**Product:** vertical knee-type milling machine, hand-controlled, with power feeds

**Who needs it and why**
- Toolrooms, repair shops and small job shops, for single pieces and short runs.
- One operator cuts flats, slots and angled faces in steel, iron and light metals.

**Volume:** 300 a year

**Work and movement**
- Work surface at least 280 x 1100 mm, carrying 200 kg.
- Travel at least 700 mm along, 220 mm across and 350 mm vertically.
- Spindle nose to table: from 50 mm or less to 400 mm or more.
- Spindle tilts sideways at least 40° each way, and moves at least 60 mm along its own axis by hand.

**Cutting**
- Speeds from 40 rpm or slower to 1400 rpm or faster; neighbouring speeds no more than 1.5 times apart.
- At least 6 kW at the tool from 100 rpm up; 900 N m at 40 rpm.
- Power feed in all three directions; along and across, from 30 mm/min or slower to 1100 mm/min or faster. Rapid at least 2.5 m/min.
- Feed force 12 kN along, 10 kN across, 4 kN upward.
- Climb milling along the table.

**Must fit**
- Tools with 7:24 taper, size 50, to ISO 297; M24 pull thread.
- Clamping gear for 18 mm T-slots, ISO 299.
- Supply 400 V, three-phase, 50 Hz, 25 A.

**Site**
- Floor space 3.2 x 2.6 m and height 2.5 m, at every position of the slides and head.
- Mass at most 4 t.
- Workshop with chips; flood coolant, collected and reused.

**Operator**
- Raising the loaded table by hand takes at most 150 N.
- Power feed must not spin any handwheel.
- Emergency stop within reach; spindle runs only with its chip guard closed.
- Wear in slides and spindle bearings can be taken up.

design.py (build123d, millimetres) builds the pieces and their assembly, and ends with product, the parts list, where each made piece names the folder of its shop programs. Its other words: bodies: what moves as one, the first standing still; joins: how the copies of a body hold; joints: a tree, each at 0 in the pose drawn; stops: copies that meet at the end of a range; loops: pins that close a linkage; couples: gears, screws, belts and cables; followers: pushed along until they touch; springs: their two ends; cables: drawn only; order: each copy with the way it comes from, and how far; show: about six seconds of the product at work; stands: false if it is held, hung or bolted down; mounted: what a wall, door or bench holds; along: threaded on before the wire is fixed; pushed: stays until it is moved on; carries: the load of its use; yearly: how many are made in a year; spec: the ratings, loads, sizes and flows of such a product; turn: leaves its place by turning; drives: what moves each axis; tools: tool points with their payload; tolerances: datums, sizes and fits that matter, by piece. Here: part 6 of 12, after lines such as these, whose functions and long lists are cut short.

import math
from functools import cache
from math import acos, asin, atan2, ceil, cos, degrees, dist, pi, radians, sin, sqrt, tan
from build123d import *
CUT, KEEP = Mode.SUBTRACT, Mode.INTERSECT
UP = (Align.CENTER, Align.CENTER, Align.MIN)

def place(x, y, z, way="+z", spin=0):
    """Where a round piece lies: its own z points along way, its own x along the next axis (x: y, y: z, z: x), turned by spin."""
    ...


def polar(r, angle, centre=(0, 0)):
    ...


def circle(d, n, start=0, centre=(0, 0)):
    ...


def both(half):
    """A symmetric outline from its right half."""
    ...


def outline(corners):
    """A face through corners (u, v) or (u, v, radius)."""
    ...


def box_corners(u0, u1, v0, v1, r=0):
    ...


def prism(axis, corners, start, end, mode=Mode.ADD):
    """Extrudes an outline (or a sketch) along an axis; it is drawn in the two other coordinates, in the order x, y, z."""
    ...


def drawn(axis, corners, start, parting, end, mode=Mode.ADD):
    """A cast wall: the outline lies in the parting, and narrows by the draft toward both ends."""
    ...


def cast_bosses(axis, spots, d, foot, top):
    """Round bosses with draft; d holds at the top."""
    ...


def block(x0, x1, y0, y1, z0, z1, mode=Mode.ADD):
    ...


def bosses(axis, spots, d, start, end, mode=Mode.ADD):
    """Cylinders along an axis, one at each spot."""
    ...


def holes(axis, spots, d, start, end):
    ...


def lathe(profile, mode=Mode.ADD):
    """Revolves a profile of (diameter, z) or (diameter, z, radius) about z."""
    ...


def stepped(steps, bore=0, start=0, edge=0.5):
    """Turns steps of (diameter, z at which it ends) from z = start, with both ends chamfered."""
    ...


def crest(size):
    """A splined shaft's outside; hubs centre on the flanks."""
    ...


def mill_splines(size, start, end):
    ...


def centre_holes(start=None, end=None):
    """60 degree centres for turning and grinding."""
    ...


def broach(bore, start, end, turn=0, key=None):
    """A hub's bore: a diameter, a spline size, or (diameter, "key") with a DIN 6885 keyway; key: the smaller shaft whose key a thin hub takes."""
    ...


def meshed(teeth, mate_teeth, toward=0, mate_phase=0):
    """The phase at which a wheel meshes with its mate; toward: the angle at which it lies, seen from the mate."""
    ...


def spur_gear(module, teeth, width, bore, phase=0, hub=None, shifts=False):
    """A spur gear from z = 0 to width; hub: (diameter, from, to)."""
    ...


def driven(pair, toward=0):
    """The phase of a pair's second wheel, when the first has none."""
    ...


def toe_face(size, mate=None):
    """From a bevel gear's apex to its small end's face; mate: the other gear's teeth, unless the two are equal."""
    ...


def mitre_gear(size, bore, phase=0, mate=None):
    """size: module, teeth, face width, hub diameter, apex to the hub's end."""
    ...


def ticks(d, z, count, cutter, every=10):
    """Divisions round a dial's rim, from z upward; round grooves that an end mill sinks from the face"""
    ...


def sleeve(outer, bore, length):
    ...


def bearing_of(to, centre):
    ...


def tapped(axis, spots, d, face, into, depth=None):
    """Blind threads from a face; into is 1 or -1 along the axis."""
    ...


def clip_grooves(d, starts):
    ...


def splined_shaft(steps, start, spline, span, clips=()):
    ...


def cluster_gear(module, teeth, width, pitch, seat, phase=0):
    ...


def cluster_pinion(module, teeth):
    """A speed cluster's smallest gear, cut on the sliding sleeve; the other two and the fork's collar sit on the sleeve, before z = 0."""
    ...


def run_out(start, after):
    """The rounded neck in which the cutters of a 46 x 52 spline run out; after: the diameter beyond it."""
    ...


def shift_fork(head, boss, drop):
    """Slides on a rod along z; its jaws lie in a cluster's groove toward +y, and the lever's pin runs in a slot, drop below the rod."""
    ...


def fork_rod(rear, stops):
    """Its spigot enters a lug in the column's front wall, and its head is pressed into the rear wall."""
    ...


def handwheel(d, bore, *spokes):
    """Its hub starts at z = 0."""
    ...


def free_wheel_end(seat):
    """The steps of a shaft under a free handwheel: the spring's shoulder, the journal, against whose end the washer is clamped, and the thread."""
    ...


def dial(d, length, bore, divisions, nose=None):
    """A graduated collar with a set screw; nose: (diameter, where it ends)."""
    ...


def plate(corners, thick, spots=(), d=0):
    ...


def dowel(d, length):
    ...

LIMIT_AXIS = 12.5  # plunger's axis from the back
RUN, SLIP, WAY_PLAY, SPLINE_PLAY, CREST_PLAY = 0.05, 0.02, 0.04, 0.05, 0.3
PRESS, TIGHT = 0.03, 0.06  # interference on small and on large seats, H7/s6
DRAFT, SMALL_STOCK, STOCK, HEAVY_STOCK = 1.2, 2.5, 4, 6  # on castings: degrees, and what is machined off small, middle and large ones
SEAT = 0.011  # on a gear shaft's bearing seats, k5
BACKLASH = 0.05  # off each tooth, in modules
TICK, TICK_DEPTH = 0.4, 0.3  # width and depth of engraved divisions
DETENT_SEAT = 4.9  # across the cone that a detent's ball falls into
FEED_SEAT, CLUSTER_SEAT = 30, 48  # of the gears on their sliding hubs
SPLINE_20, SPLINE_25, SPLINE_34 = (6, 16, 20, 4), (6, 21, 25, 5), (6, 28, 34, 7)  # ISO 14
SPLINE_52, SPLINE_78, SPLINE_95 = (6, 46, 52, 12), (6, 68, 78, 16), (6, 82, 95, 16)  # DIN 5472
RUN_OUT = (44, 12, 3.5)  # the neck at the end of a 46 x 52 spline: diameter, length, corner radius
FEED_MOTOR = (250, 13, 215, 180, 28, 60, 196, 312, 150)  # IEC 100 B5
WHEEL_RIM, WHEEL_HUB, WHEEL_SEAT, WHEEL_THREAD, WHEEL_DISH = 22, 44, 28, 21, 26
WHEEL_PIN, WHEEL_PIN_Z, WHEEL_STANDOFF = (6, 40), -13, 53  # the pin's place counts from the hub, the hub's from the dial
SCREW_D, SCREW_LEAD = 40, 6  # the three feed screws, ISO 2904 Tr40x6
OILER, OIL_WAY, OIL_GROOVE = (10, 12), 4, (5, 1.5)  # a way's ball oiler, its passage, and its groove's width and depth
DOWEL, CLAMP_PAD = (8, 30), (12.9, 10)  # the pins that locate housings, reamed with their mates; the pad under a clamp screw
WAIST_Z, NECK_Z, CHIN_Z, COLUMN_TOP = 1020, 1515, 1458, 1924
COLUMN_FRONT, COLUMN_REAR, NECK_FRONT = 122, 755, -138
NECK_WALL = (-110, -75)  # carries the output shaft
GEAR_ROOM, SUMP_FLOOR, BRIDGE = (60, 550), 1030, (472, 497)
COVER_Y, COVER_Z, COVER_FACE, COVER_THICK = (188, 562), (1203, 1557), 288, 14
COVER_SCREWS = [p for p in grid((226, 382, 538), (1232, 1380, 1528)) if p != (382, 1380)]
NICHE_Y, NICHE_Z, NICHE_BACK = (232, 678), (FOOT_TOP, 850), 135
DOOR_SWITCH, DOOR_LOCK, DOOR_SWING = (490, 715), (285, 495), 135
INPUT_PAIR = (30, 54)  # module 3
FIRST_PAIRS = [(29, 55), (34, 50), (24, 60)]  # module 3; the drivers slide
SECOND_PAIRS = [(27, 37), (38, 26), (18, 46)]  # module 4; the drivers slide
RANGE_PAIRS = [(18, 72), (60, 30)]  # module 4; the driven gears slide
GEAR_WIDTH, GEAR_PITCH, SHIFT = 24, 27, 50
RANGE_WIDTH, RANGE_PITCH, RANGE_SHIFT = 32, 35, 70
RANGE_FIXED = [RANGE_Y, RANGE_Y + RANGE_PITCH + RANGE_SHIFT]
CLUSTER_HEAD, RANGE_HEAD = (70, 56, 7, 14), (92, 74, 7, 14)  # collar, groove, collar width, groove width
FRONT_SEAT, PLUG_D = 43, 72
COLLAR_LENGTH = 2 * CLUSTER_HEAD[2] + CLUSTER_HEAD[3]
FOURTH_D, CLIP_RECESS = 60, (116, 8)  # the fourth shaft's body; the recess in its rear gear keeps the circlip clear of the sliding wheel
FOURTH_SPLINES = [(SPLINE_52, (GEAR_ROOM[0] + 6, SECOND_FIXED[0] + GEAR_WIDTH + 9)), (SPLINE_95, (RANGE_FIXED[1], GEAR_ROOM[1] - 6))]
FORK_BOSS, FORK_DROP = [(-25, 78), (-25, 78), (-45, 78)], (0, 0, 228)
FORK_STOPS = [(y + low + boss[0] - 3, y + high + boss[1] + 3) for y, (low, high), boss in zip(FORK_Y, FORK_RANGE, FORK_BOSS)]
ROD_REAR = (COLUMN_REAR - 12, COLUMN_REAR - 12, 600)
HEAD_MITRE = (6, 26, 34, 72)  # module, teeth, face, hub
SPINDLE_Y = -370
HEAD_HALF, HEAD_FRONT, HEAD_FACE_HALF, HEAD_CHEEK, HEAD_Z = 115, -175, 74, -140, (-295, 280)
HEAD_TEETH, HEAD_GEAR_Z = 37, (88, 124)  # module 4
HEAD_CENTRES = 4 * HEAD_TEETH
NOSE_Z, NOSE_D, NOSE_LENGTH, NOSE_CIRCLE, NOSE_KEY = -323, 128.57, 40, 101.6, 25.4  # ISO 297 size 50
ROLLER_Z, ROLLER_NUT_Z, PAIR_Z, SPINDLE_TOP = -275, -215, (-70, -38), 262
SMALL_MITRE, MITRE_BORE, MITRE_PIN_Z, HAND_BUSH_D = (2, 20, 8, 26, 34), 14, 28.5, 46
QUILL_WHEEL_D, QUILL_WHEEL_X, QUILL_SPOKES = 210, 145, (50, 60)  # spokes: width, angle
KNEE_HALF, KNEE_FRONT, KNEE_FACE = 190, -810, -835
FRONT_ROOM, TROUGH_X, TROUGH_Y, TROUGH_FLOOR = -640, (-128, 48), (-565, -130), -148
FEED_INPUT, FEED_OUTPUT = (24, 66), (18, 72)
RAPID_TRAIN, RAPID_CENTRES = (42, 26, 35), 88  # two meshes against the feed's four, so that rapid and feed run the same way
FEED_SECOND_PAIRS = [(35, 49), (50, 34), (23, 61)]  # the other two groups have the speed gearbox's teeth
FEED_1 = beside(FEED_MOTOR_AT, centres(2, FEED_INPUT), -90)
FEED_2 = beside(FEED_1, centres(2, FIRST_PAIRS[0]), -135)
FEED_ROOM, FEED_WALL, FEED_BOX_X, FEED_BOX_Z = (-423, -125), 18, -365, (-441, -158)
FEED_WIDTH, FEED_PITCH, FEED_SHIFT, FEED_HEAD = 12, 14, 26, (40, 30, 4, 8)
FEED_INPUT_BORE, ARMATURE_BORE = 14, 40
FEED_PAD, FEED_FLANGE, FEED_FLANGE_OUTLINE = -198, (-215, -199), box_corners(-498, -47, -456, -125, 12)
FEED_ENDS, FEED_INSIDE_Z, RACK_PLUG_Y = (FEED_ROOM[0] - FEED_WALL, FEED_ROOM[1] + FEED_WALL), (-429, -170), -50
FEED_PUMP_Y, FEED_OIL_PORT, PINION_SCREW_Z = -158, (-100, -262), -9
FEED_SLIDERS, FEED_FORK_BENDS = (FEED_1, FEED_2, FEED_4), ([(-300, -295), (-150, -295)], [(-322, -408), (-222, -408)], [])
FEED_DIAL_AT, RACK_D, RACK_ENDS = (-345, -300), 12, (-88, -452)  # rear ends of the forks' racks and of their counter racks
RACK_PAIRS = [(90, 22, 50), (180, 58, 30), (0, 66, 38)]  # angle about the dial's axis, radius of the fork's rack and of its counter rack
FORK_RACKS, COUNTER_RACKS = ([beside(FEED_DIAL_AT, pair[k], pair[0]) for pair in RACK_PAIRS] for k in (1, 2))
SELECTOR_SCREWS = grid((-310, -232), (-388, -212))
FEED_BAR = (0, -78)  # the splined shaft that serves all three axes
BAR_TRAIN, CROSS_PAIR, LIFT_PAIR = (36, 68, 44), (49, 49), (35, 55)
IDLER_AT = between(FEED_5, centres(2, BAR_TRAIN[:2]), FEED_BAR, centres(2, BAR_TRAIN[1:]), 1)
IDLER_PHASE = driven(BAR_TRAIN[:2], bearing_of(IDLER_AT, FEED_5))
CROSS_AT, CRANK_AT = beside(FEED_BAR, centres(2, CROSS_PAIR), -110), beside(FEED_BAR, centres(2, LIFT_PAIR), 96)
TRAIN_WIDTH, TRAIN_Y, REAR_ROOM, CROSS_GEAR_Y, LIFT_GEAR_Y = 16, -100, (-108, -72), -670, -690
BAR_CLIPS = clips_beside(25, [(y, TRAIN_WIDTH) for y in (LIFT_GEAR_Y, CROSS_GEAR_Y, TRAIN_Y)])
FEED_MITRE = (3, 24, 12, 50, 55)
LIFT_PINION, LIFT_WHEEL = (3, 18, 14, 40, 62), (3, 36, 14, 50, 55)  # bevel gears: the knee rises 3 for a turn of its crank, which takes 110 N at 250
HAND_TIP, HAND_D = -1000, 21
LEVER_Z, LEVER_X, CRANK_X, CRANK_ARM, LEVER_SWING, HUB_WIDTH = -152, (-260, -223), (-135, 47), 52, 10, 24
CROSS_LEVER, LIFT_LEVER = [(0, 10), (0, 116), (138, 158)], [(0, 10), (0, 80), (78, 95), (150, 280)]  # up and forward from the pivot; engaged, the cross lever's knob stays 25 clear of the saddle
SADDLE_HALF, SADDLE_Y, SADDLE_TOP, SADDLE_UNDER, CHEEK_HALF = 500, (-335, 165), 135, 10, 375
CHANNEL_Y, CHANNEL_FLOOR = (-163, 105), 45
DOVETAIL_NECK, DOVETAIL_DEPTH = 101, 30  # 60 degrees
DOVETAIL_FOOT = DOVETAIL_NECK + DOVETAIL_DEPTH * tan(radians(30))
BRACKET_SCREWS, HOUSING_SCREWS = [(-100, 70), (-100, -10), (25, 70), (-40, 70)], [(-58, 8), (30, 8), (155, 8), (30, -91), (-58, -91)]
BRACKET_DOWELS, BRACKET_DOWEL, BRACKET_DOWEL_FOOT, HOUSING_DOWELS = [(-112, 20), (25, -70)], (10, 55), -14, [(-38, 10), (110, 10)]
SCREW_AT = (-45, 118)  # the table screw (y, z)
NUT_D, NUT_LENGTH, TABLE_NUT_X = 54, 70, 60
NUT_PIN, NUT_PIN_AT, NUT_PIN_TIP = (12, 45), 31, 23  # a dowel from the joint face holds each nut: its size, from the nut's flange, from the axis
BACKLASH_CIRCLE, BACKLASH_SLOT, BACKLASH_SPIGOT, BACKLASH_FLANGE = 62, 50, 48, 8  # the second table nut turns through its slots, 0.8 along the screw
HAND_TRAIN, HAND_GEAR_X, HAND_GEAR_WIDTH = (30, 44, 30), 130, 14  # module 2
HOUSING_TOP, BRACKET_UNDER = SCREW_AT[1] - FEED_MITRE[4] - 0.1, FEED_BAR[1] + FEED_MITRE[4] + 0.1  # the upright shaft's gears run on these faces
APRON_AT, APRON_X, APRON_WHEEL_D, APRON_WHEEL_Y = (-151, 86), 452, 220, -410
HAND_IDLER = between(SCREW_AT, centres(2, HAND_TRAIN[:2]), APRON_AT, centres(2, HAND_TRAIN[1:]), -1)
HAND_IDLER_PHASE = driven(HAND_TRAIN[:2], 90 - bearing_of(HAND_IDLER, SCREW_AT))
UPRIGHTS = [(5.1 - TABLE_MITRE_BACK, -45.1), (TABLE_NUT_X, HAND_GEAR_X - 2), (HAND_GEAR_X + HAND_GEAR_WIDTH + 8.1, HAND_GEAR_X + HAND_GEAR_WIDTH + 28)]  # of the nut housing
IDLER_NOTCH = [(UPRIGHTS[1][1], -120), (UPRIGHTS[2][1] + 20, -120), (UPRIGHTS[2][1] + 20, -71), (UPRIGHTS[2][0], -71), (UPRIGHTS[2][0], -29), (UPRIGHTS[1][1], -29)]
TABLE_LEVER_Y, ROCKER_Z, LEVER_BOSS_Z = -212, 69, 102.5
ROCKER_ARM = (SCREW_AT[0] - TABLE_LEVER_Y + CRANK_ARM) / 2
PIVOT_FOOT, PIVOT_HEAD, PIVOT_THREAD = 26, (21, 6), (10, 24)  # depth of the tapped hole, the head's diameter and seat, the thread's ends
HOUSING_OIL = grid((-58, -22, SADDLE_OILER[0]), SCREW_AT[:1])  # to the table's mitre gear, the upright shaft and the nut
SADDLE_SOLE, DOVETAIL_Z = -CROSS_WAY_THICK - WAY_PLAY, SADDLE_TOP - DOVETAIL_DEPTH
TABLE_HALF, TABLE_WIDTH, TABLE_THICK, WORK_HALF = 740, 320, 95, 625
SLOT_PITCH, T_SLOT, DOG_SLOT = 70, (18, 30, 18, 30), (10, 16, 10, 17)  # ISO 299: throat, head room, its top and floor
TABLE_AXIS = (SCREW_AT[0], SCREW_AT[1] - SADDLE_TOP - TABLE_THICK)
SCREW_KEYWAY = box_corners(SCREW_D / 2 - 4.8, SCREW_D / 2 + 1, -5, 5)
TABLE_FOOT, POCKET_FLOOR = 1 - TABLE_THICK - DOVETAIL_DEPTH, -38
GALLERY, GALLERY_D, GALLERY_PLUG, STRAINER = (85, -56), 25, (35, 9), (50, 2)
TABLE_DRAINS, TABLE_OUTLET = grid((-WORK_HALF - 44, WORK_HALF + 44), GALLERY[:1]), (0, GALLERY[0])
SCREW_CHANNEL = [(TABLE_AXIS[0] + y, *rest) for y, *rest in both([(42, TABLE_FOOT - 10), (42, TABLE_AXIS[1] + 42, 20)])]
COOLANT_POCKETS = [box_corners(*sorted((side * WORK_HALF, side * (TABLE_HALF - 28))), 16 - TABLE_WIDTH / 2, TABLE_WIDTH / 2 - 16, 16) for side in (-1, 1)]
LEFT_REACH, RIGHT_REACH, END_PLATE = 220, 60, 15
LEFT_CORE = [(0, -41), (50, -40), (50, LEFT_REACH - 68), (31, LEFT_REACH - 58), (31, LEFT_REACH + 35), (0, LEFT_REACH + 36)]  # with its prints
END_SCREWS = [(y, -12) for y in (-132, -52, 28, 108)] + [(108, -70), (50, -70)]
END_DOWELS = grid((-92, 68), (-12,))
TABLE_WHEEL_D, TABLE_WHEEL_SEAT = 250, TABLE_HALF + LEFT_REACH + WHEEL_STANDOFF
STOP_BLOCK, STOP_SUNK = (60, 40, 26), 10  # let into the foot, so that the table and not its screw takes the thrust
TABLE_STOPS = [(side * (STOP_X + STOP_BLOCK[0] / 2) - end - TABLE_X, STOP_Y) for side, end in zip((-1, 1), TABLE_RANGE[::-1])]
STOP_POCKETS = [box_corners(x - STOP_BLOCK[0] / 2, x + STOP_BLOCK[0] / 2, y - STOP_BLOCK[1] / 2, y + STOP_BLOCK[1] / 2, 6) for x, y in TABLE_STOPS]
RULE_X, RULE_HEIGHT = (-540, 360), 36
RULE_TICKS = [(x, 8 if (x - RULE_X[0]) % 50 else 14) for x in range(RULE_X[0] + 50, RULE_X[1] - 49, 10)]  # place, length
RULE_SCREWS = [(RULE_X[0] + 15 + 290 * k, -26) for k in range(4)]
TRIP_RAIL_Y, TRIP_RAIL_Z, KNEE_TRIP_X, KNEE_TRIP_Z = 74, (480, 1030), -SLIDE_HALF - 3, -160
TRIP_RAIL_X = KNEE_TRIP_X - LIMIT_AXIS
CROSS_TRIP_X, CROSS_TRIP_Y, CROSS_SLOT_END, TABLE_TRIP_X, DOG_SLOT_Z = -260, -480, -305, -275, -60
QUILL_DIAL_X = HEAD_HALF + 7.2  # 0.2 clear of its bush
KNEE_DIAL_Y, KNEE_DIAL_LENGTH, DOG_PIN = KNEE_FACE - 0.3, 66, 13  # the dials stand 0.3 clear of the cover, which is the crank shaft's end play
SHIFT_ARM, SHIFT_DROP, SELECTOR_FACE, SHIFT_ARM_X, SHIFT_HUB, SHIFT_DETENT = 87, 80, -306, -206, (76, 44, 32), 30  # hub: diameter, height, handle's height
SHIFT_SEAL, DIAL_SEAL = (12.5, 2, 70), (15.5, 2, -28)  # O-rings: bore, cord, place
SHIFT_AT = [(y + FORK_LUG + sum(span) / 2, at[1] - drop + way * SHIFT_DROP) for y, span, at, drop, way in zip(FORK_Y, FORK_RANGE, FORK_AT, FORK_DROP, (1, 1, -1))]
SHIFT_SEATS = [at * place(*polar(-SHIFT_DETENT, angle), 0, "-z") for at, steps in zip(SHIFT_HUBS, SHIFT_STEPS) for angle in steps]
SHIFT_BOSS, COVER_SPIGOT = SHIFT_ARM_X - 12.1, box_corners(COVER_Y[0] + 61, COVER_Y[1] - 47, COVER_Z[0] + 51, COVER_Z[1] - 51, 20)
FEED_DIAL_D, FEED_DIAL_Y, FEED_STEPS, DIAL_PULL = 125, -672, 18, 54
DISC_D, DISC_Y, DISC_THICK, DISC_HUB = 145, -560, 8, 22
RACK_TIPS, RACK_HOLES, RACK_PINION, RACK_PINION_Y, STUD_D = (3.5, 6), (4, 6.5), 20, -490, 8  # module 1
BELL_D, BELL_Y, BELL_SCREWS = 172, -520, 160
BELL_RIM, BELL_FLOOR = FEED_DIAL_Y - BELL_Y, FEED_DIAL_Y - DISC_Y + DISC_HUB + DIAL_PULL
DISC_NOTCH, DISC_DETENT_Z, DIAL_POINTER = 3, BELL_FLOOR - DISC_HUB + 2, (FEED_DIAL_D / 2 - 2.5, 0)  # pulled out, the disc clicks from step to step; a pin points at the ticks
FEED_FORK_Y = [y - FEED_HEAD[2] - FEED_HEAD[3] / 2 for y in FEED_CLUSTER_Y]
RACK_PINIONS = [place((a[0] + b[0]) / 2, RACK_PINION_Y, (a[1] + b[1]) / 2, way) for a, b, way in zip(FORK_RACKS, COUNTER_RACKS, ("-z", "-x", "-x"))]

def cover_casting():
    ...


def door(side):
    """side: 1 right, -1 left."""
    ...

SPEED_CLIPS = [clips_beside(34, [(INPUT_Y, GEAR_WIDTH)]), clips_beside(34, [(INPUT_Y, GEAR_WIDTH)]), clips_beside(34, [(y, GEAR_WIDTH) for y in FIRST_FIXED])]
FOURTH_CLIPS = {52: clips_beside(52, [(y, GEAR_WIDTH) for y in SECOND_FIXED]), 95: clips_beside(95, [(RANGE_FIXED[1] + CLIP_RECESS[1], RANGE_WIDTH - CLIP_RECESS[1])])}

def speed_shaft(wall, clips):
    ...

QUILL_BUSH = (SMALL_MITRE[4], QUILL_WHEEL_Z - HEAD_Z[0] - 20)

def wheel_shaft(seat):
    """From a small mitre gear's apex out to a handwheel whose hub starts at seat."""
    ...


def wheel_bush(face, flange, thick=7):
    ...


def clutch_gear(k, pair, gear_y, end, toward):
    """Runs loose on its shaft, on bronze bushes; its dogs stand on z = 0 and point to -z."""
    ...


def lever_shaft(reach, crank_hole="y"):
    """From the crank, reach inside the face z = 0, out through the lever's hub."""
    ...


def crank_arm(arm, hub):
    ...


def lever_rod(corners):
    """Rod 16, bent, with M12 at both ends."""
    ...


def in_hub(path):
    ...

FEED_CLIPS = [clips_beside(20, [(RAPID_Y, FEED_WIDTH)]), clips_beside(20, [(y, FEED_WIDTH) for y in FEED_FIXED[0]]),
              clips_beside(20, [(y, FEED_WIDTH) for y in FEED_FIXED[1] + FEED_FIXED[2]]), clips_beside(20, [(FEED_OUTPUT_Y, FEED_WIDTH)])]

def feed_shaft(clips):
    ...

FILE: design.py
def make_apron_gear():
    phase = meshed(HAND_TRAIN[2], HAND_TRAIN[1], 90 - bearing_of(APRON_AT, HAND_IDLER), HAND_IDLER_PHASE) + 9
    with BuildPart() as gear:
        add(spur_gear(2, HAND_TRAIN[2], HAND_GEAR_WIDTH, MITRE_BORE, phase, (26, -12, HAND_GEAR_WIDTH)))
        holes("x", [(0, -6)], 4, -15, 15)
    return gear.part


def make_apron_shaft():
    with BuildPart() as shaft:
        stepped([(MITRE_BORE - 0.02, APRON_X - HAND_GEAR_X + 12)], start=toe_face(SMALL_MITRE))
        holes("x", [(0, MITRE_PIN_Z), (0, APRON_X - HAND_GEAR_X + 6)], 4, -10, 10)
    return shaft.part


def make_hand_idler_stud():
    with BuildPart() as stud:
        stepped([(12 + PRESS, -2), (14 - RUN, HAND_GEAR_WIDTH + 0.1), (19, HAND_GEAR_WIDTH + 4)], start=-24)
    return stud.part


def nut_housing_casting():
    """Parted at its sole; the uprights have stock on both faces."""
    (y, z), sole = SCREW_AT, CHANNEL_FLOOR - SMALL_STOCK
    with BuildPart() as housing:
        drawn("z", box_corners(UPRIGHTS[0][0] - 6, UPRIGHTS[2][1] + 6, -100, 22, 6), sole, sole, HOUSING_TOP + SMALL_STOCK)
        drawn("z", box_corners(HAND_GEAR_X - 34, HAND_GEAR_X, HAND_IDLER[0] - 14, y, 4), sole, sole, HAND_IDLER[1] + 14)
        for (start, end), half in zip(UPRIGHTS, (34, 37, 38)):
            with BuildPart():
                prism("x", [(y - half - 2.5, sole), (y + half + 2.5, sole), (y + half, z + half, half - 1), (y - half, z + half, half - 1)], start - 5, end + 5)
                prism("y", [(start - 5, sole), (end + 5, sole), (end + SMALL_STOCK, z + half), (start - SMALL_STOCK, z + half)], y - 50, y + 50, KEEP)
    return housing.part


def make_nut_housing():
    (y, z), floor, ((first, _), _, (_, last)) = SCREW_AT, CHANNEL_FLOOR, UPRIGHTS
    with BuildPart() as housing:
        add(nut_housing_casting())
        block(first, last, *SADDLE_Y, floor, 2 * z, KEEP)
        for before, behind in zip(UPRIGHTS, UPRIGHTS[1:]):
            block(before[1], behind[0], *SADDLE_Y, HOUSING_TOP, 2 * z, CUT)
        prism("z", IDLER_NOTCH, floor, HAND_IDLER[1] + 13, CUT)
        holes("x", [SCREW_AT], 54, first, 0)
        holes("x", [SCREW_AT], NUT_D, 0, TABLE_NUT_X + NUT_LENGTH - 6)
        holes("x", [SCREW_AT], BACKLASH_SPIGOT, 0, last)
        holes("x", circle(BACKLASH_CIRCLE, 4, 45, SCREW_AT), 6, *UPRIGHTS[2])
        holes("x", [HAND_IDLER], 12, HAND_GEAR_X - 26, HAND_GEAR_X)
        holes("z", [(TABLE_NUT_X + NUT_PIN_AT, y)], NUT_PIN[0], floor, z)
        holes("z", [(0, y)], 25, floor, z)
        holes("z", HOUSING_SCREWS, 13.5, floor, HOUSING_TOP)
        holes("z", HOUSING_SCREWS, 20, HOUSING_TOP, 2 * z)
        holes("z", HOUSING_DOWELS, DOWEL[0], floor, HOUSING_TOP + STOCK)
        holes("z", HOUSING_OIL, OIL_WAY, floor, z)
    return housing.part


def make_clutch_rocker():
    with BuildPart() as rocker:
        prism("z", both([(11, -ROCKER_ARM - 16, 6), (16, 0, 30), (11, ROCKER_ARM + 11, 8)]), 0, 12)
        holes("z", [(0, 0)], 12.05, 0, 12)
        holes("z", [(0, ROCKER_ARM)], 12, 0, 12)
        with BuildSketch():
            with Locations((0, -ROCKER_ARM - 10)):
                SlotOverall(38, 12.05, rotation=90)
        extrude(amount=12, mode=CUT)
    return rocker.part


def make_rocker_pivot():
    """Screwed into the saddle from below, until its head seats."""
    with BuildPart() as pivot:
        stepped([PIVOT_HEAD, (13, PIVOT_THREAD[0]), (16, PIVOT_THREAD[1]), (12 - RUN, ROCKER_Z + 16)], start=1)
        block(-12, 12, -1.25, 1.25, 1, 4, CUT)
    return pivot.part


# ================================================================ table
def t_slot(size):
    throat, room, top, floor = size
    return both([(throat / 2, 1), (throat / 2, -top), (room / 2, -top), (room / 2, -floor)])


def cross_dog_slot():
    return [(CROSS_TRIP_X - LIMIT_AXIS + u, SADDLE_SOLE - v) for u, v in t_slot(DOG_SLOT)]


def knee_dog_slot():
    return [(TRIP_RAIL_X + u, TRIP_RAIL_Y - v) for u, v in t_slot(DOG_SLOT)]


def table_dog_slot(side):
    return [(side * (TABLE_WIDTH / 2 + v), DOG_SLOT_Z + u) for u, v in t_slot(DOG_SLOT)]


def table_casting():
    """Parted at its flat ways, with stock all over; the screw's channel and three pockets beside it are cored."""
    half, parting, y = TABLE_WIDTH / 2 + HEAVY_STOCK + 1, -TABLE_THICK - HEAVY_STOCK, TABLE_AXIS[0]
    length, sole = TABLE_HALF + HEAVY_STOCK + 1, TABLE_FOOT - HEAVY_STOCK
    with BuildPart() as table:
        drawn("z", box_corners(-length, length, -half, half, 8), parting, parting, HEAVY_STOCK)
        drawn("z", box_corners(-length, length, -DOVETAIL_FOOT - STOCK, DOVETAIL_FOOT + STOCK, 8), sole, parting, parting)
        prism("x", [(y - 38, sole), (y + 38, sole), (y + 36, TABLE_AXIS[1] + 36, 16), (y - 36, TABLE_AXIS[1] + 36, 16)], -length, length, CUT)
        for k in (-1, 0, 1):
            drawn("z", box_corners(410 * k - 195, 410 * k + 195, 10, 62, 12), sole, sole, -T_SLOT[3] - 20, CUT)
    return table.part


def table_way_edge(side, stock=0):
    """What is milled off to leave one flat way and one flank of the dovetail, with a relief between them; stock stays on the way."""
    toe, root, way = DOVETAIL_FOOT - 3 * tan(radians(30)), DOVETAIL_NECK - 2 * tan(radians(30)), -TABLE_THICK - stock
    return [(side * y, z) for y, z in ((toe, TABLE_FOOT - 10), (toe, TABLE_FOOT + 2), (root, 2 - TABLE_THICK), (root + 4, 2 - TABLE_THICK), (root + 4, way),
                                       (TABLE_WIDTH / 2 + 10, way), (TABLE_WIDTH / 2 + 10, TABLE_FOOT - 10))]


def make_table():
    half = TABLE_WIDTH / 2
    with BuildPart() as table:
        add(table_casting())
        block(-TABLE_HALF, TABLE_HALF, -half, half, TABLE_FOOT, 0, KEEP)
        prism("x", SCREW_CHANNEL, -TABLE_HALF, TABLE_HALF, CUT)
        for k in (-1, 0, 1):
            prism("x", [(u + k * SLOT_PITCH, v) for u, v in t_slot(T_SLOT)], -WORK_HALF - 5, WORK_HALF + 5, CUT)
        for side, pocket in zip((-1, 1), COOLANT_POCKETS):
            prism("x", table_way_edge(side), -TABLE_HALF, TABLE_HALF, CUT)
            prism("x", table_dog_slot(side), -TABLE_HALF, TABLE_HALF, CUT)
            prism("z", pocket, POCKET_FLOOR, 0, CUT)
            tapped("x", END_SCREWS, 8, side * TABLE_HALF, -side, 22)
            holes("x", END_DOWELS, DOWEL[0], side * (TABLE_HALF - END_PLATE - 1), side * TABLE_HALF)
            holes("x", [GALLERY], GALLERY_PLUG[0], side * (TABLE_HALF - GALLERY_PLUG[1]), side * TABLE_HALF)
        holes("x", [GALLERY], GALLERY_D, -TABLE_HALF, TABLE_HALF)
        holes("z", TABLE_DRAINS, STRAINER[0], POCKET_FLOOR - STRAINER[1], POCKET_FLOOR)
        holes("z", TABLE_DRAINS, STRAINER[0] - 6, GALLERY[1] + 4, POCKET_FLOOR)
        holes("z", [TABLE_OUTLET], GALLERY_D - 1, TABLE_FOOT, GALLERY[1])
        for corners in STOP_POCKETS:
            prism("z", corners, TABLE_FOOT, TABLE_FOOT + STOP_SUNK, CUT)
        tapped("z", TABLE_STOPS, 12, TABLE_FOOT, 1, 42)
        tapped("y", RULE_SCREWS, 5, -half, 1)
    return table.part


def make_table_stop():
    (length, width, height), play = STOP_BLOCK, 2 * RUN
    with BuildPart() as stop_block:
        prism("z", box_corners(play - length / 2, length / 2 - play, play - width / 2, width / 2 - play, 6.5), 0, height)
        holes("z", [(0, 0)], 13.5, 0, height)
        holes("z", [(0, 0)], 20, 0, height / 2)
    return stop_block.part


def make_table_strainer():
    d, thick = STRAINER
    with BuildPart() as strainer:
        Cylinder((d - 0.5) / 2, thick, align=UP)
        holes("z", [(0, 0), *(at for ring in (1, 2, 3) for at in circle(13 * ring, 6 * ring))], 4, 0, thick)
    return strainer.part


def right_bracket_casting():
    """Parted at its joint face."""
    (y, z), joint = TABLE_AXIS, -SMALL_STOCK
    with BuildPart() as bracket:
        drawn("x", [(-158, 3 - TABLE_THICK, 8), (y - 54, 3 - TABLE_THICK, 4), (y - 45, z - 44, 25), (y + 45, z - 44, 25), (18, 3 - TABLE_THICK, 8), (18, -22, 8), (-158, -22, 8)], joint, joint, RIGHT_REACH)
        fillet(bracket.edges().group_by(Axis.X)[-1], 3)
        drawn("x", box_corners(-TABLE_WIDTH / 2, TABLE_WIDTH / 2, 2 - TABLE_THICK, -1, 4), joint, joint, END_PLATE)
        cast_bosses("x", [TABLE_AXIS], 78, RIGHT_REACH, RIGHT_REACH + SMALL_STOCK)
    return bracket.part

def left_bracket_casting():
    """Parted through the barrel's axis and the rib; the barrel is cored."""
    (y, z), reach = TABLE_AXIS, LEFT_REACH
    with BuildPart() as barrel:
        lathe([(0, -10), (88, -10), (88, reach - 31), (108, reach - 30), (108, reach + 10), (0, reach + 10)])
        lathe(LEFT_CORE, CUT)
    with BuildPart() as bracket:
        add(barrel.part.moved(place(0, y, z, "-x")))
        drawn("y", box_corners(-reach - STOCK, HEAVY_STOCK, 2 * z, 0), -TABLE_WIDTH / 2, y, TABLE_WIDTH / 2, KEEP)
        drawn("y", box_corners(-END_PLATE - 3, HEAVY_STOCK, 2 - TABLE_THICK, -1), -TABLE_WIDTH / 2, y, TABLE_WIDTH / 2)
        drawn("y", [(0, -24), (-END_PLATE - 20, -24), (35 - reach, z + 40), (35 - reach, z + 30), (0, z + 30)], y - 9, y, y + 9)
        holes("x", [TABLE_AXIS], LEFT_CORE[1][0], -2 * END_PLATE, END_PLATE)
    return bracket.part


def end_holes(side, reach, recess):
    """Faces and holes of an end bracket, from x = 0 outward."""
    block(0, side * reach, -TABLE_WIDTH, TABLE_WIDTH, -TABLE_WIDTH, 0, KEEP)
    holes("x", END_SCREWS, 9, 0, side * END_PLATE)
    holes("x", END_SCREWS, 14, side * 8, side * (END_PLATE + 4))
    holes("x", END_DOWELS, DOWEL[0], 0, side * (END_PLATE + 4))
    holes("x", [TABLE_AXIS], 38, 0, side * reach)
    holes("x", [TABLE_AXIS], 52, side * (reach - recess), side * reach)


def make_right_bracket():
    with BuildPart() as bracket:
        add(right_bracket_casting())
        end_holes(1, RIGHT_REACH, 24)
        tapped("x", circle(66, 3, 90, TABLE_AXIS), 5, RIGHT_REACH, -1)
    return bracket.part


def make_left_bracket():
    with BuildPart() as bracket:
        add(left_bracket_casting())
        end_holes(-1, LEFT_REACH, 30)
    return bracket.part


def make_screw_end_cap():
    with BuildPart() as cap:
        stepped([(80, 12)], 22.5, edge=1.5)
        holes("z", [(0, 0)], 50, 0, 7)
        holes("z", circle(66, 3, 90), 5.5, 0, 12)
    return cap.part


def make_table_screw():
    """z runs toward the left handwheel; the keyway runs the whole thread."""
    left, right, seat = TABLE_HALF + LEFT_REACH, -TABLE_HALF - RIGHT_REACH, TABLE_WHEEL_SEAT
    with BuildPart() as screw:
        stepped([(22, right - 5), (30 - 0.02, 10 - TABLE_HALF), (SCREW_D, TABLE_HALF - 10), (30 - 0.02, left - 1), *free_wheel_end(seat)], start=right - 52, edge=1)
        centre_holes(right - 52, seat + WHEEL_SEAT + WHEEL_THREAD)
        prism("z", SCREW_KEYWAY, -TABLE_HALF, TABLE_HALF, CUT)
        holes("x", [(0, seat + WHEEL_PIN_Z)], WHEEL_PIN[0], -11, 11)
    return screw.part


def make_table_rule():
    with BuildPart() as rule:
        block(*RULE_X, -2, 0, -RULE_HEIGHT - 1, -1)
        holes("y", RULE_SCREWS, 5.5, -2, 0)
        for length in {length for _, length in RULE_TICKS}:
            with Locations([(x, -2, -1) for x, tick in RULE_TICKS if tick == length]):
                Box(TICK, 0.6, 2 * length, mode=CUT)
    return rule.part


def detent_seat():
    Cone(DETENT_SEAT / 2, 0, DETENT_SEAT / 2, align=UP, mode=CUT)


def selector_cover_casting():
    face = -COVER_FACE - COVER_THICK
    with BuildPart() as cover:
        add(cover_casting().mirror(Plane.YZ.offset(-COVER_FACE / 2)))
        cast_bosses("x", SHIFT_AT, SHIFT_HUB[0] + 8, face, SELECTOR_FACE - SMALL_STOCK)
        cast_bosses("x", SHIFT_AT, 34, STOCK - COVER_FACE, SHIFT_BOSS + SMALL_STOCK)
    return cover.part


def make_selector_cover():
    face = -COVER_FACE - COVER_THICK
    with BuildPart() as cover:
        add(selector_cover_casting())
        block(SELECTOR_FACE, SHIFT_BOSS, 0, COLUMN_REAR, 0, COLUMN_TOP, KEEP)
        with BuildPart(mode=CUT):  # the joint face is milled round a spigot
            block(-COVER_FACE, STOCK - COVER_FACE, 0, COLUMN_REAR, 0, COLUMN_TOP)
            prism("x", COVER_SPIGOT, -COVER_FACE, 0, CUT)
        holes("x", SHIFT_AT, 16, SELECTOR_FACE, SHIFT_ARM_X)
        holes("x", COVER_SCREWS, 11, face, -COVER_FACE)
        holes("x", COVER_SCREWS, 20, face, -COVER_FACE - 5)
        with Locations(SHIFT_SEATS):
            detent_seat()
    return cover.part


def make_shift_shaft():
    out = SHIFT_ARM_X - SELECTOR_FACE
    with BuildPart() as shaft:
        stepped([(16 - RUN, out + SHIFT_HUB[1])])
        lathe(box_corners(SHIFT_SEAL[0], 18, SHIFT_SEAL[2] - 1.35, SHIFT_SEAL[2] + 1.35), CUT)
        holes("y", [(0, 6)], 5, -10, 10)
        holes("y", [(0, out + SHIFT_HUB[2])], 6, -10, 10)
    return shaft.part


def make_shift_hub():
    d, height, handle = SHIFT_HUB
    with BuildPart() as hub:
        stepped([(d, 20), (50, height)], 16, start=0.1, edge=1.5)
        holes("y", [(0, handle)], 6, -d, d)
        holes("x", [(0, handle)], 14, 0, d)
        holes("z", [(-SHIFT_DETENT, 0)], 8, 0, height)
    return hub.part


# ================================================================ feed selector: the dial is pulled out, turned and pushed home; its disc then sets three pairs of racks
def selector_block_casting():
    x, z = FEED_DIAL_AT
    wall = FEED_ENDS[0]
    with BuildPart() as guide:
        prism("y", box_corners(FEED_BOX_X, FEED_FLANGE[0] - 3, z - 100, z + 100, 10), wall - 12, wall + STOCK)
        prism("y", [(x + u, z + v, 5) for v, u in both([(80, -20), (80, 15), (20, 15), (20, 63)])], BELL_Y, wall)
        bosses("y", [FEED_DIAL_AT], BELL_D, BELL_Y - SMALL_STOCK, BELL_Y + 12)
    return guide.part


def make_selector_block():
    wall = FEED_ENDS[0]
    with BuildPart() as guide:
        add(selector_block_casting())
        block(-600, 0, BELL_Y, wall, -600, 0, KEEP)
        holes("y", FORK_RACKS + COUNTER_RACKS[:2], RACK_D, BELL_Y, wall)
        holes("y", COUNTER_RACKS[2:], RACK_D, BELL_Y, RACK_ENDS[1])
        holes("y", [FEED_DIAL_AT], 16, BELL_Y, wall)
        holes("y", SELECTOR_SCREWS, 9, wall - 12, wall)
        holes("y", circle(BELL_SCREWS, 4, 45, FEED_DIAL_AT), 5.5, BELL_Y, BELL_Y + 12)
        with Locations([at * Pos(0, 0, -4.1) for at in RACK_PINIONS]):
            Cylinder(12, 25, align=UP, mode=CUT)
    return guide.part


def selector_rack(end):
    """Its teeth face +x; the stepped tip stops on the disc, in a small hole or in a large one."""
    flank, root = tan(radians(20)), RACK_D / 2 - 3.25
    with BuildPart() as rack:
        stepped([(RACK_TIPS[0], DISC_Y), (RACK_TIPS[1], DISC_Y + FEED_SHIFT), (RACK_D - 0.03, end)], start=DISC_Y - FEED_SHIFT)
        block(root + 2.25, RACK_D, -RACK_D, RACK_D, RACK_PINION_Y - 10.5 * pi, RACK_PINION_Y + 10.5 * pi, CUT)
        gap = outline([(root + h, w) for w, h in both([(pi / 4 + BACKLASH + (h - 1.25) * flank, h) for h in (0, 2.5)])])
        with BuildSketch(mode=Mode.PRIVATE) as gaps:
            with Locations([(0, RACK_PINION_Y + k * pi) for k in range(-10, 11)]):
                add(gap)
        prism("y", gaps.sketch, -RACK_D, RACK_D, CUT)
    return rack.part


def make_pinion_stud():
    with BuildPart() as stud:
        stepped([(STUD_D - RUN, 4.1), (14, 6.5), (24 + TIGHT, 20)], start=-4)
        tapped("z", [(0, 0)], 6, 20, -1, 10)  # for the puller
    return stud.part


def disc_holes(d):
    """Where the disc has its small or its large holes: a rack whose tip finds one stays one or two shifts further forward."""
    state, spots = -RACK_HOLES.index(d), []
    for step in range(FEED_STEPS):
        forks = ((step + 1) % 3 - 1, (step // 3 + 1) % 3 - 1, step // 9)
        for fork, (angle, *rings) in zip(forks, RACK_PAIRS):
            spots += [polar(r, 360 * step / FEED_STEPS - angle) for r, way in zip(rings, (1, -1)) if fork * way == state]
    return spots


def make_selector_disc():
    """z runs forward from the face that pushes the racks; the rim has a notch for each step."""
    with BuildPart() as disc:
        lathe([(16, 0), (DISC_D - 1, 0), (DISC_D, 0.5), (DISC_D, DISC_THICK - 2), (DISC_D - 4, DISC_THICK), (30, DISC_THICK), (30, DISC_HUB), (16, DISC_HUB)])
        holes("z", circle(DISC_D, FEED_STEPS), DISC_NOTCH, 0, DISC_THICK)
        holes("x", [(0, DISC_HUB - 7)], 5, -15, 15)
        for d in RACK_HOLES:
            holes("z", disc_holes(d), d, 0, DISC_THICK)
            with Locations(disc_holes(d)):
                Cone((d + 1) / 2, 0, (d + 1) / 2, align=UP, mode=CUT)  # leads the tips in
    return disc.part


def make_selector_shaft():
    """z runs forward from the bell's nose."""
    disc = FEED_DIAL_Y - DISC_Y
    with BuildPart() as shaft:
        stepped([(16 - RUN, 60)], start=disc - 115)
        lathe([(16.2, -14.45), (16.2, -9.55), (12.3, -11.5), (12.3, -12.5)], CUT)
        holes("x", [(0, disc + DISC_HUB - 7), (0, 46)], 5, -10, 10)
    return shaft.part


def bell_casting():
    """z runs forward from its nose; it is parted at the rim."""
    rim, floor = BELL_RIM - STOCK, BELL_FLOOR - SMALL_STOCK
    with BuildPart() as bell:
        lathe([(DISC_D - 2, rim), (BELL_D + 3, rim), (BELL_D - 3, BELL_FLOOR + 10, 22), (56, BELL_FLOOR + 10, 3), (54, SMALL_STOCK), (0, SMALL_STOCK), (0, floor), (DISC_D - 8, floor, 10)])
    return bell.part


def make_selector_bell():
    bore, cord, seal = DIAL_SEAL
    with BuildPart() as bell:
        add(bell_casting())
        lathe([(DISC_D + 3, BELL_RIM), (BELL_D + 4, BELL_RIM), (BELL_D + 4, BELL_FLOOR + 10), (50, BELL_FLOOR + 10, 3), (50, 0), (16, 0), (16, BELL_FLOOR), (DISC_D + 3, BELL_FLOOR, 10)], KEEP)
        lathe(box_corners(0, bore + 2 * cord, seal - 1.35, seal + 1.35), CUT)
        tapped("z", circle(BELL_SCREWS, 4, 45), 5, BELL_RIM, 1)
        holes("x", [(0, -12)], 8, 0, 25)
        holes("x", [(0, DISC_DETENT_Z)], 8, 0, BELL_D)
        holes("z", [DIAL_POINTER], 5, BELL_FLOOR + 4, 0)
    return bell.part


def make_feed_dial():
    with BuildPart() as knob:
        lathe([(16, 0), (FEED_DIAL_D, 0), (FEED_DIAL_D, 34, 6), (40, 38, 4), (40, 56, 4), (100, 62), (100, 82, 10), (0, 86), (0, 62), (16, 62)])
        ticks(FEED_DIAL_D, 0, FEED_STEPS, 2, 9)
        holes("x", [(0, 46)], 5, -25, 25)
    return knob.part


def feed_fork_casting(k):
    """Parted in the middle of the blade, which has stock on both faces; the jaw is milled from the solid."""
    y, half, (x, z) = FEED_FORK_Y[k], FEED_HEAD[3] / 2 + 1.5, FEED_SLIDERS[k]
    route = [FORK_RACKS[k], *FEED_FORK_BENDS[k], (x, z)]
    with BuildPart() as fork:
        for a, b in zip(route, route[1:]):
            with BuildSketch(mode=Mode.PRIVATE) as blade:
                SlotCenterPoint(((a[0] + b[0]) / 2, (a[1] + b[1]) / 2), b, 18)
            drawn("y", blade.sketch, y - half, y, y + half)
        for side in (-1, 1):
            cast_bosses("y", [(x, z)], 44, y, y + side * half)
            cast_bosses("y", route[:1], 24, y, y + side * 14)
    return fork.part


def feed_fork(k):
    """Clamped on its rack; the blade passes between the shafts to a cluster's groove."""
    y, half = FEED_FORK_Y[k], FEED_HEAD[3] / 2 - 0.1
    rack, (x, z), jaw = FORK_RACKS[k], FEED_SLIDERS[k], FEED_HEAD[1] / 2 + 0.3
    with BuildPart() as fork:
        add(feed_fork_casting(k))
        with BuildPart(mode=KEEP):
            block(-600, 0, y - half, y + half, -600, 0)
            bosses("y", [rack], 26, y - 12, y + 12)
        holes("y", [(x, z)], 2 * jaw, y - half, y + half)
        prism("y", [(x + u, z + v) for v, u in both([(jaw, 0), (jaw, 4), (25, 4), (25, 25)])], y - half, y + half, CUT)
        holes("y", [rack], RACK_D, y - 12, y + 12)
        holes("x", [(y, rack[1])], 6, rack[0] - 14, rack[0])
    return fork.part


# ================================================================ pieces of the shared forms: gears, shafts, forks, wheels, rings
def make_right_door():
    return door(1)


def make_left_door():
    return door(-1)


def make_lock_tongue():
    return plate(box_corners(NICHE_Y[0] - DOOR_LOCK[0] + 3, 10, -10, 10, 5), 4, [(0, 0)], 6.6)


def make_input_pinion():
    return spur_gear(3, INPUT_PAIR[0], GEAR_WIDTH, SPLINE_34)


def make_second_shaft():
    return speed_shaft(GEAR_ROOM[1], SPEED_CLIPS[1])


def make_input_wheel():
    return spur_gear(3, INPUT_PAIR[1], GEAR_WIDTH, SPLINE_34, driven(INPUT_PAIR))


def make_third_shaft():
    return speed_shaft(BRIDGE[0], SPEED_CLIPS[2])


def make_fourth_shaft():
    """The low range's pinion is cut on it; the seat of the high range's gear is wider than that pinion, which passes through the gear at assembly."""
    (front, (a, b)), (rear, (c, d)) = FOURTH_SPLINES
    with BuildPart() as shaft:
        stepped([(25 + SEAT, GEAR_ROOM[0]), (34, a), (crest(front), b + 1), (FOURTH_D, c), (crest(rear), d), (66, GEAR_ROOM[1]), (55 + SEAT, GEAR_ROOM[1] + 21)], start=FRONT_SEAT, edge=1)
        run_out(b, FOURTH_D)
        centre_holes(FRONT_SEAT, GEAR_ROOM[1] + 21)
        for size, (start, end) in FOURTH_SPLINES:
            clip_grooves(size[2], FOURTH_CLIPS[size[2]])
            mill_splines(size, start, end + RUN_OUT[2])
        with Locations((0, 0, RANGE_FIXED[0])):
            add(spur_gear(4, RANGE_PAIRS[0][0], RANGE_WIDTH, FOURTH_D - 10, shifts=True))
    return shaft.part


def make_cluster_hub():
    """The fork's grooved collar, before z = 0."""
    collar, groove, land, width = CLUSTER_HEAD
    with BuildPart() as hub:
        stepped([(collar, -land - width), (groove, -land), (collar, 0)], CLUSTER_SEAT, start=-COLLAR_LENGTH)
    return hub.part


def make_speed_gear_29():
    return cluster_gear(3, FIRST_PAIRS[0][0], GEAR_WIDTH, GEAR_PITCH, CLUSTER_SEAT)


def make_speed_wheel_55():
    return spur_gear(3, FIRST_PAIRS[0][1], GEAR_WIDTH, SPLINE_34, driven(FIRST_PAIRS[0]), shifts=True)


def make_speed_gear_34():
    return cluster_gear(3, FIRST_PAIRS[1][0], GEAR_WIDTH, GEAR_PITCH, CLUSTER_SEAT)


def make_speed_wheel_50():
    return spur_gear(3, FIRST_PAIRS[1][1], GEAR_WIDTH, SPLINE_34, driven(FIRST_PAIRS[1]), shifts=True)


def make_speed_gear_24():
    return cluster_pinion(3, FIRST_PAIRS[2][0])


def make_speed_wheel_60():
    return spur_gear(3, FIRST_PAIRS[2][1], GEAR_WIDTH, SPLINE_34, driven(FIRST_PAIRS[2]), shifts=True)


def make_speed_gear_27():
    return cluster_gear(4, SECOND_PAIRS[0][0], GEAR_WIDTH, GEAR_PITCH, CLUSTER_SEAT)


def make_speed_wheel_37():
    return spur_gear(4, SECOND_PAIRS[0][1], GEAR_WIDTH, SPLINE_52, driven(SECOND_PAIRS[0]), shifts=True)


def make_speed_gear_38():
    return cluster_gear(4, SECOND_PAIRS[1][0], GEAR_WIDTH, GEAR_PITCH, CLUSTER_SEAT)


def make_speed_wheel_26():
    return spur_gear(4, SECOND_PAIRS[1][1], GEAR_WIDTH, SPLINE_52, driven(SECOND_PAIRS[1]), shifts=True)


def make_speed_gear_18():
    return cluster_pinion(4, SECOND_PAIRS[2][0])


def make_speed_wheel_46():
    return spur_gear(4, SECOND_PAIRS[2][1], GEAR_WIDTH, SPLINE_52, driven(SECOND_PAIRS[2]), shifts=True)


def make_range_wheel_72():
    return spur_gear(4, RANGE_PAIRS[0][1], RANGE_WIDTH, SPLINE_78, driven(RANGE_PAIRS[0]), (RANGE_HEAD[0], RANGE_WIDTH / 2, RANGE_PITCH), True)


def make_range_gear_60():
    with BuildPart() as gear:
        add(spur_gear(4, RANGE_PAIRS[1][0], RANGE_WIDTH, SPLINE_95, shifts=True))
        holes("z", [(0, 0)], CLIP_RECESS[0], 0, CLIP_RECESS[1])
    return gear.part


def make_range_wheel_30():
    return spur_gear(4, RANGE_PAIRS[1][1], RANGE_WIDTH, SPLINE_78, driven(RANGE_PAIRS[1]), (RANGE_HEAD[0], RANGE_WIDTH / 2, RANGE_PITCH), True)


def make_range_hub():
    """Both wheels sit on its splines, from z = 0; the fork's groove lies before them."""
    collar, groove, land, width = RANGE_HEAD
    start, end = -2 * land - width, 2 * RANGE_PITCH + 9
    with BuildPart() as hub:
        stepped([(collar, -land - width), (groove, -land), (collar, 0), (SPLINE_78[1] - 3, RUN_OUT[1]), (crest(SPLINE_78), end)], start=start)
        clip_grooves(SPLINE_78[2], [2 * RANGE_PITCH])
        mill_splines(SPLINE_78, RUN_OUT[1], end)
        broach(SPLINE_52, start, end)
    return hub.part


def make_output_bevel():
    back = NECK_WALL[0] - SPINDLE_Y - HEAD_CENTRES
    with BuildPart() as gear:
        add(mitre_gear((*HEAD_MITRE, back), SPLINE_52))
        holes("z", [(0, 0)], 56, back - 3, back)  # clears the fillet of the shaft's neck
    return gear.part


def make_bevel_washer():
    return sleeve(62, 13.5, 6)


def make_speed_fork_rod():
    """Drilled for the stop pins of both forks, so that it fits either place."""
    return fork_rod(ROD_REAR[0], FORK_STOPS[0] + FORK_STOPS[1])


def make_range_fork_rod():
    return fork_rod(ROD_REAR[2], FORK_STOPS[2])


def make_speed_fork():
    return shift_fork(CLUSTER_HEAD, FORK_BOSS[0], FORK_DROP[0])


def make_range_fork():
    return shift_fork(RANGE_HEAD, FORK_BOSS[2], FORK_DROP[2])


def make_head_bevel():
    return mitre_gear((*HEAD_MITRE, HEAD_GEAR_Z[0]), SPLINE_52)


def make_head_gear():
    return spur_gear(4, HEAD_TEETH, HEAD_GEAR_Z[1] - HEAD_GEAR_Z[0], SPLINE_52)


def make_front_fitting_ring():
    return sleeve(118, 103.9, ROLLER_Z - NOSE_Z - NOSE_LENGTH)


def make_roller_bearing_spacer():
    return sleeve(115, 100.1, ROLLER_NUT_Z - ROLLER_Z - 37)


def make_inner_fitting_ring():
    return sleeve(93, 80.1, PAIR_Z[1] - PAIR_Z[0] - 22)


def make_outer_fitting_ring():
    return sleeve(124.9, 112, PAIR_Z[1] - PAIR_Z[0] - 22)


def make_quill_screw_bush():
    return sleeve(HAND_BUSH_D + 4 + TIGHT, MITRE_BORE + 0.02, QUILL_BUSH[1] - QUILL_BUSH[0])


def make_quill_wheel_shaft():
    return wheel_shaft(QUILL_WHEEL_X)


def make_quill_wheel_bush():
    return wheel_bush(HEAD_HALF, 70)


def make_quill_dial():
    return dial(70, QUILL_WHEEL_X - QUILL_DIAL_X, 22, 80)


def make_quill_handwheel():
    return handwheel(QUILL_WHEEL_D, (18, "key"), *QUILL_SPOKES)


def make_clamp_pad():
    return dowel(*CLAMP_PAD)


def make_face_bush():
    return sleeve(32 + TIGHT, HAND_D, KNEE_FRONT - KNEE_FACE)


def make_feed_bar():
    return splined_shaft([(20, KNEE_FRONT + 0.1), (crest(SPLINE_25), REAR_ROOM[1] - 0.1), (20, REAR_ROOM[1] + 19)], KNEE_FRONT - 19, SPLINE_25, (KNEE_FRONT + 0.1, REAR_ROOM[1] - 0.1), BAR_CLIPS)


def make_feed_bar_wheel():
    return spur_gear(2, BAR_TRAIN[2], TRAIN_WIDTH, SPLINE_25, meshed(BAR_TRAIN[2], BAR_TRAIN[1], bearing_of(FEED_BAR, IDLER_AT), IDLER_PHASE))


def make_cross_feed_pinion():
    return spur_gear(2, CROSS_PAIR[0], TRAIN_WIDTH, SPLINE_25)


def make_lifting_pinion():
    return spur_gear(2, LIFT_PAIR[0], TRAIN_WIDTH, SPLINE_25)


def make_feed_idler():
    return spur_gear(2, BAR_TRAIN[1], TRAIN_WIDTH, 20, IDLER_PHASE)


def make_cross_clutch_gear():
    return clutch_gear(0, CROSS_PAIR, CROSS_GEAR_Y, FRONT_ROOM - 13.1, bearing_of(CROSS_AT, FEED_BAR))


def make_lifting_clutch_gear():
    return clutch_gear(1, LIFT_PAIR, LIFT_GEAR_Y, FRONT_ROOM - 0.1, bearing_of(CRANK_AT, FEED_BAR))


def make_feed_mitre_gear():
    return mitre_gear(FEED_MITRE, SPLINE_25)


def make_lifting_bevel_wheel():
    return mitre_gear(LIFT_WHEEL, SPLINE_25, mate=LIFT_PINION[1])


def make_lifting_bevel_pinion():
    return mitre_gear(LIFT_PINION, SPLINE_25, mate=LIFT_WHEEL[1])


def make_knee_dial():
    return dial(108, 58, HAND_D, 120, (76, KNEE_DIAL_LENGTH))


def make_cross_lever_shaft():
    return lever_shaft(CRANK_X[0] - LEVER_X[0])


def make_lifting_lever_shaft():
    return lever_shaft(CRANK_X[1] - LEVER_X[1])


def make_clutch_crank():
    return crank_arm(CRANK_ARM, 20.9)


def make_cross_lever():
    return lever_rod(in_hub(CROSS_LEVER))


def make_lifting_lever():
    return lever_rod(in_hub(LIFT_LEVER))


def make_feed_motor_pinion():
    with BuildPart() as pinion:
        add(spur_gear(2, FEED_INPUT[0], TRAIN_WIDTH, (FEED_MOTOR[4] - SLIP, "key"), 0, (42, -18, 26)))
        holes("x", [(0, PINION_SCREW_Z)], 6, -21, 0)
    return pinion.part


def make_feed_input_wheel():
    return spur_gear(2, FEED_INPUT[1], TRAIN_WIDTH, (FEED_INPUT_BORE, "key"), driven(FEED_INPUT, -90), (28, 0, 22))


def make_rapid_pinion():
    return spur_gear(2, RAPID_TRAIN[0], FEED_WIDTH, SPLINE_20)


def make_second_feed_shaft():
    return feed_shaft(FEED_CLIPS[1])


def make_third_feed_shaft():
    return feed_shaft(FEED_CLIPS[2])


def make_fourth_feed_shaft():
    return feed_shaft(FEED_CLIPS[3])


def make_feed_gear_29():
    return cluster_gear(2, FIRST_PAIRS[0][0], FEED_WIDTH, FEED_PITCH, FEED_SEAT)


def make_feed_wheel_55():
    return spur_gear(2, FIRST_PAIRS[0][1], FEED_WIDTH, SPLINE_20, driven(FIRST_PAIRS[0], bearing_of(FEED_2, FEED_1)), shifts=True)


def make_feed_gear_34():
    return cluster_gear(2, FIRST_PAIRS[1][0], FEED_WIDTH, FEED_PITCH, FEED_SEAT)


def make_feed_wheel_50():
    return spur_gear(2, FIRST_PAIRS[1][1], FEED_WIDTH, SPLINE_20, driven(FIRST_PAIRS[1], bearing_of(FEED_2, FEED_1)), shifts=True)


def make_feed_gear_24():
    return cluster_gear(2, FIRST_PAIRS[2][0], FEED_WIDTH, FEED_PITCH, FEED_SEAT, meshed(*FIRST_PAIRS[2], bearing_of(FEED_1, FEED_2)))


def make_feed_wheel_60():
    return spur_gear(2, FIRST_PAIRS[2][1], FEED_WIDTH, SPLINE_20, shifts=True)


def make_feed_gear_35():
    return cluster_gear(2, FEED_SECOND_PAIRS[0][0], FEED_WIDTH, FEED_PITCH, FEED_SEAT)
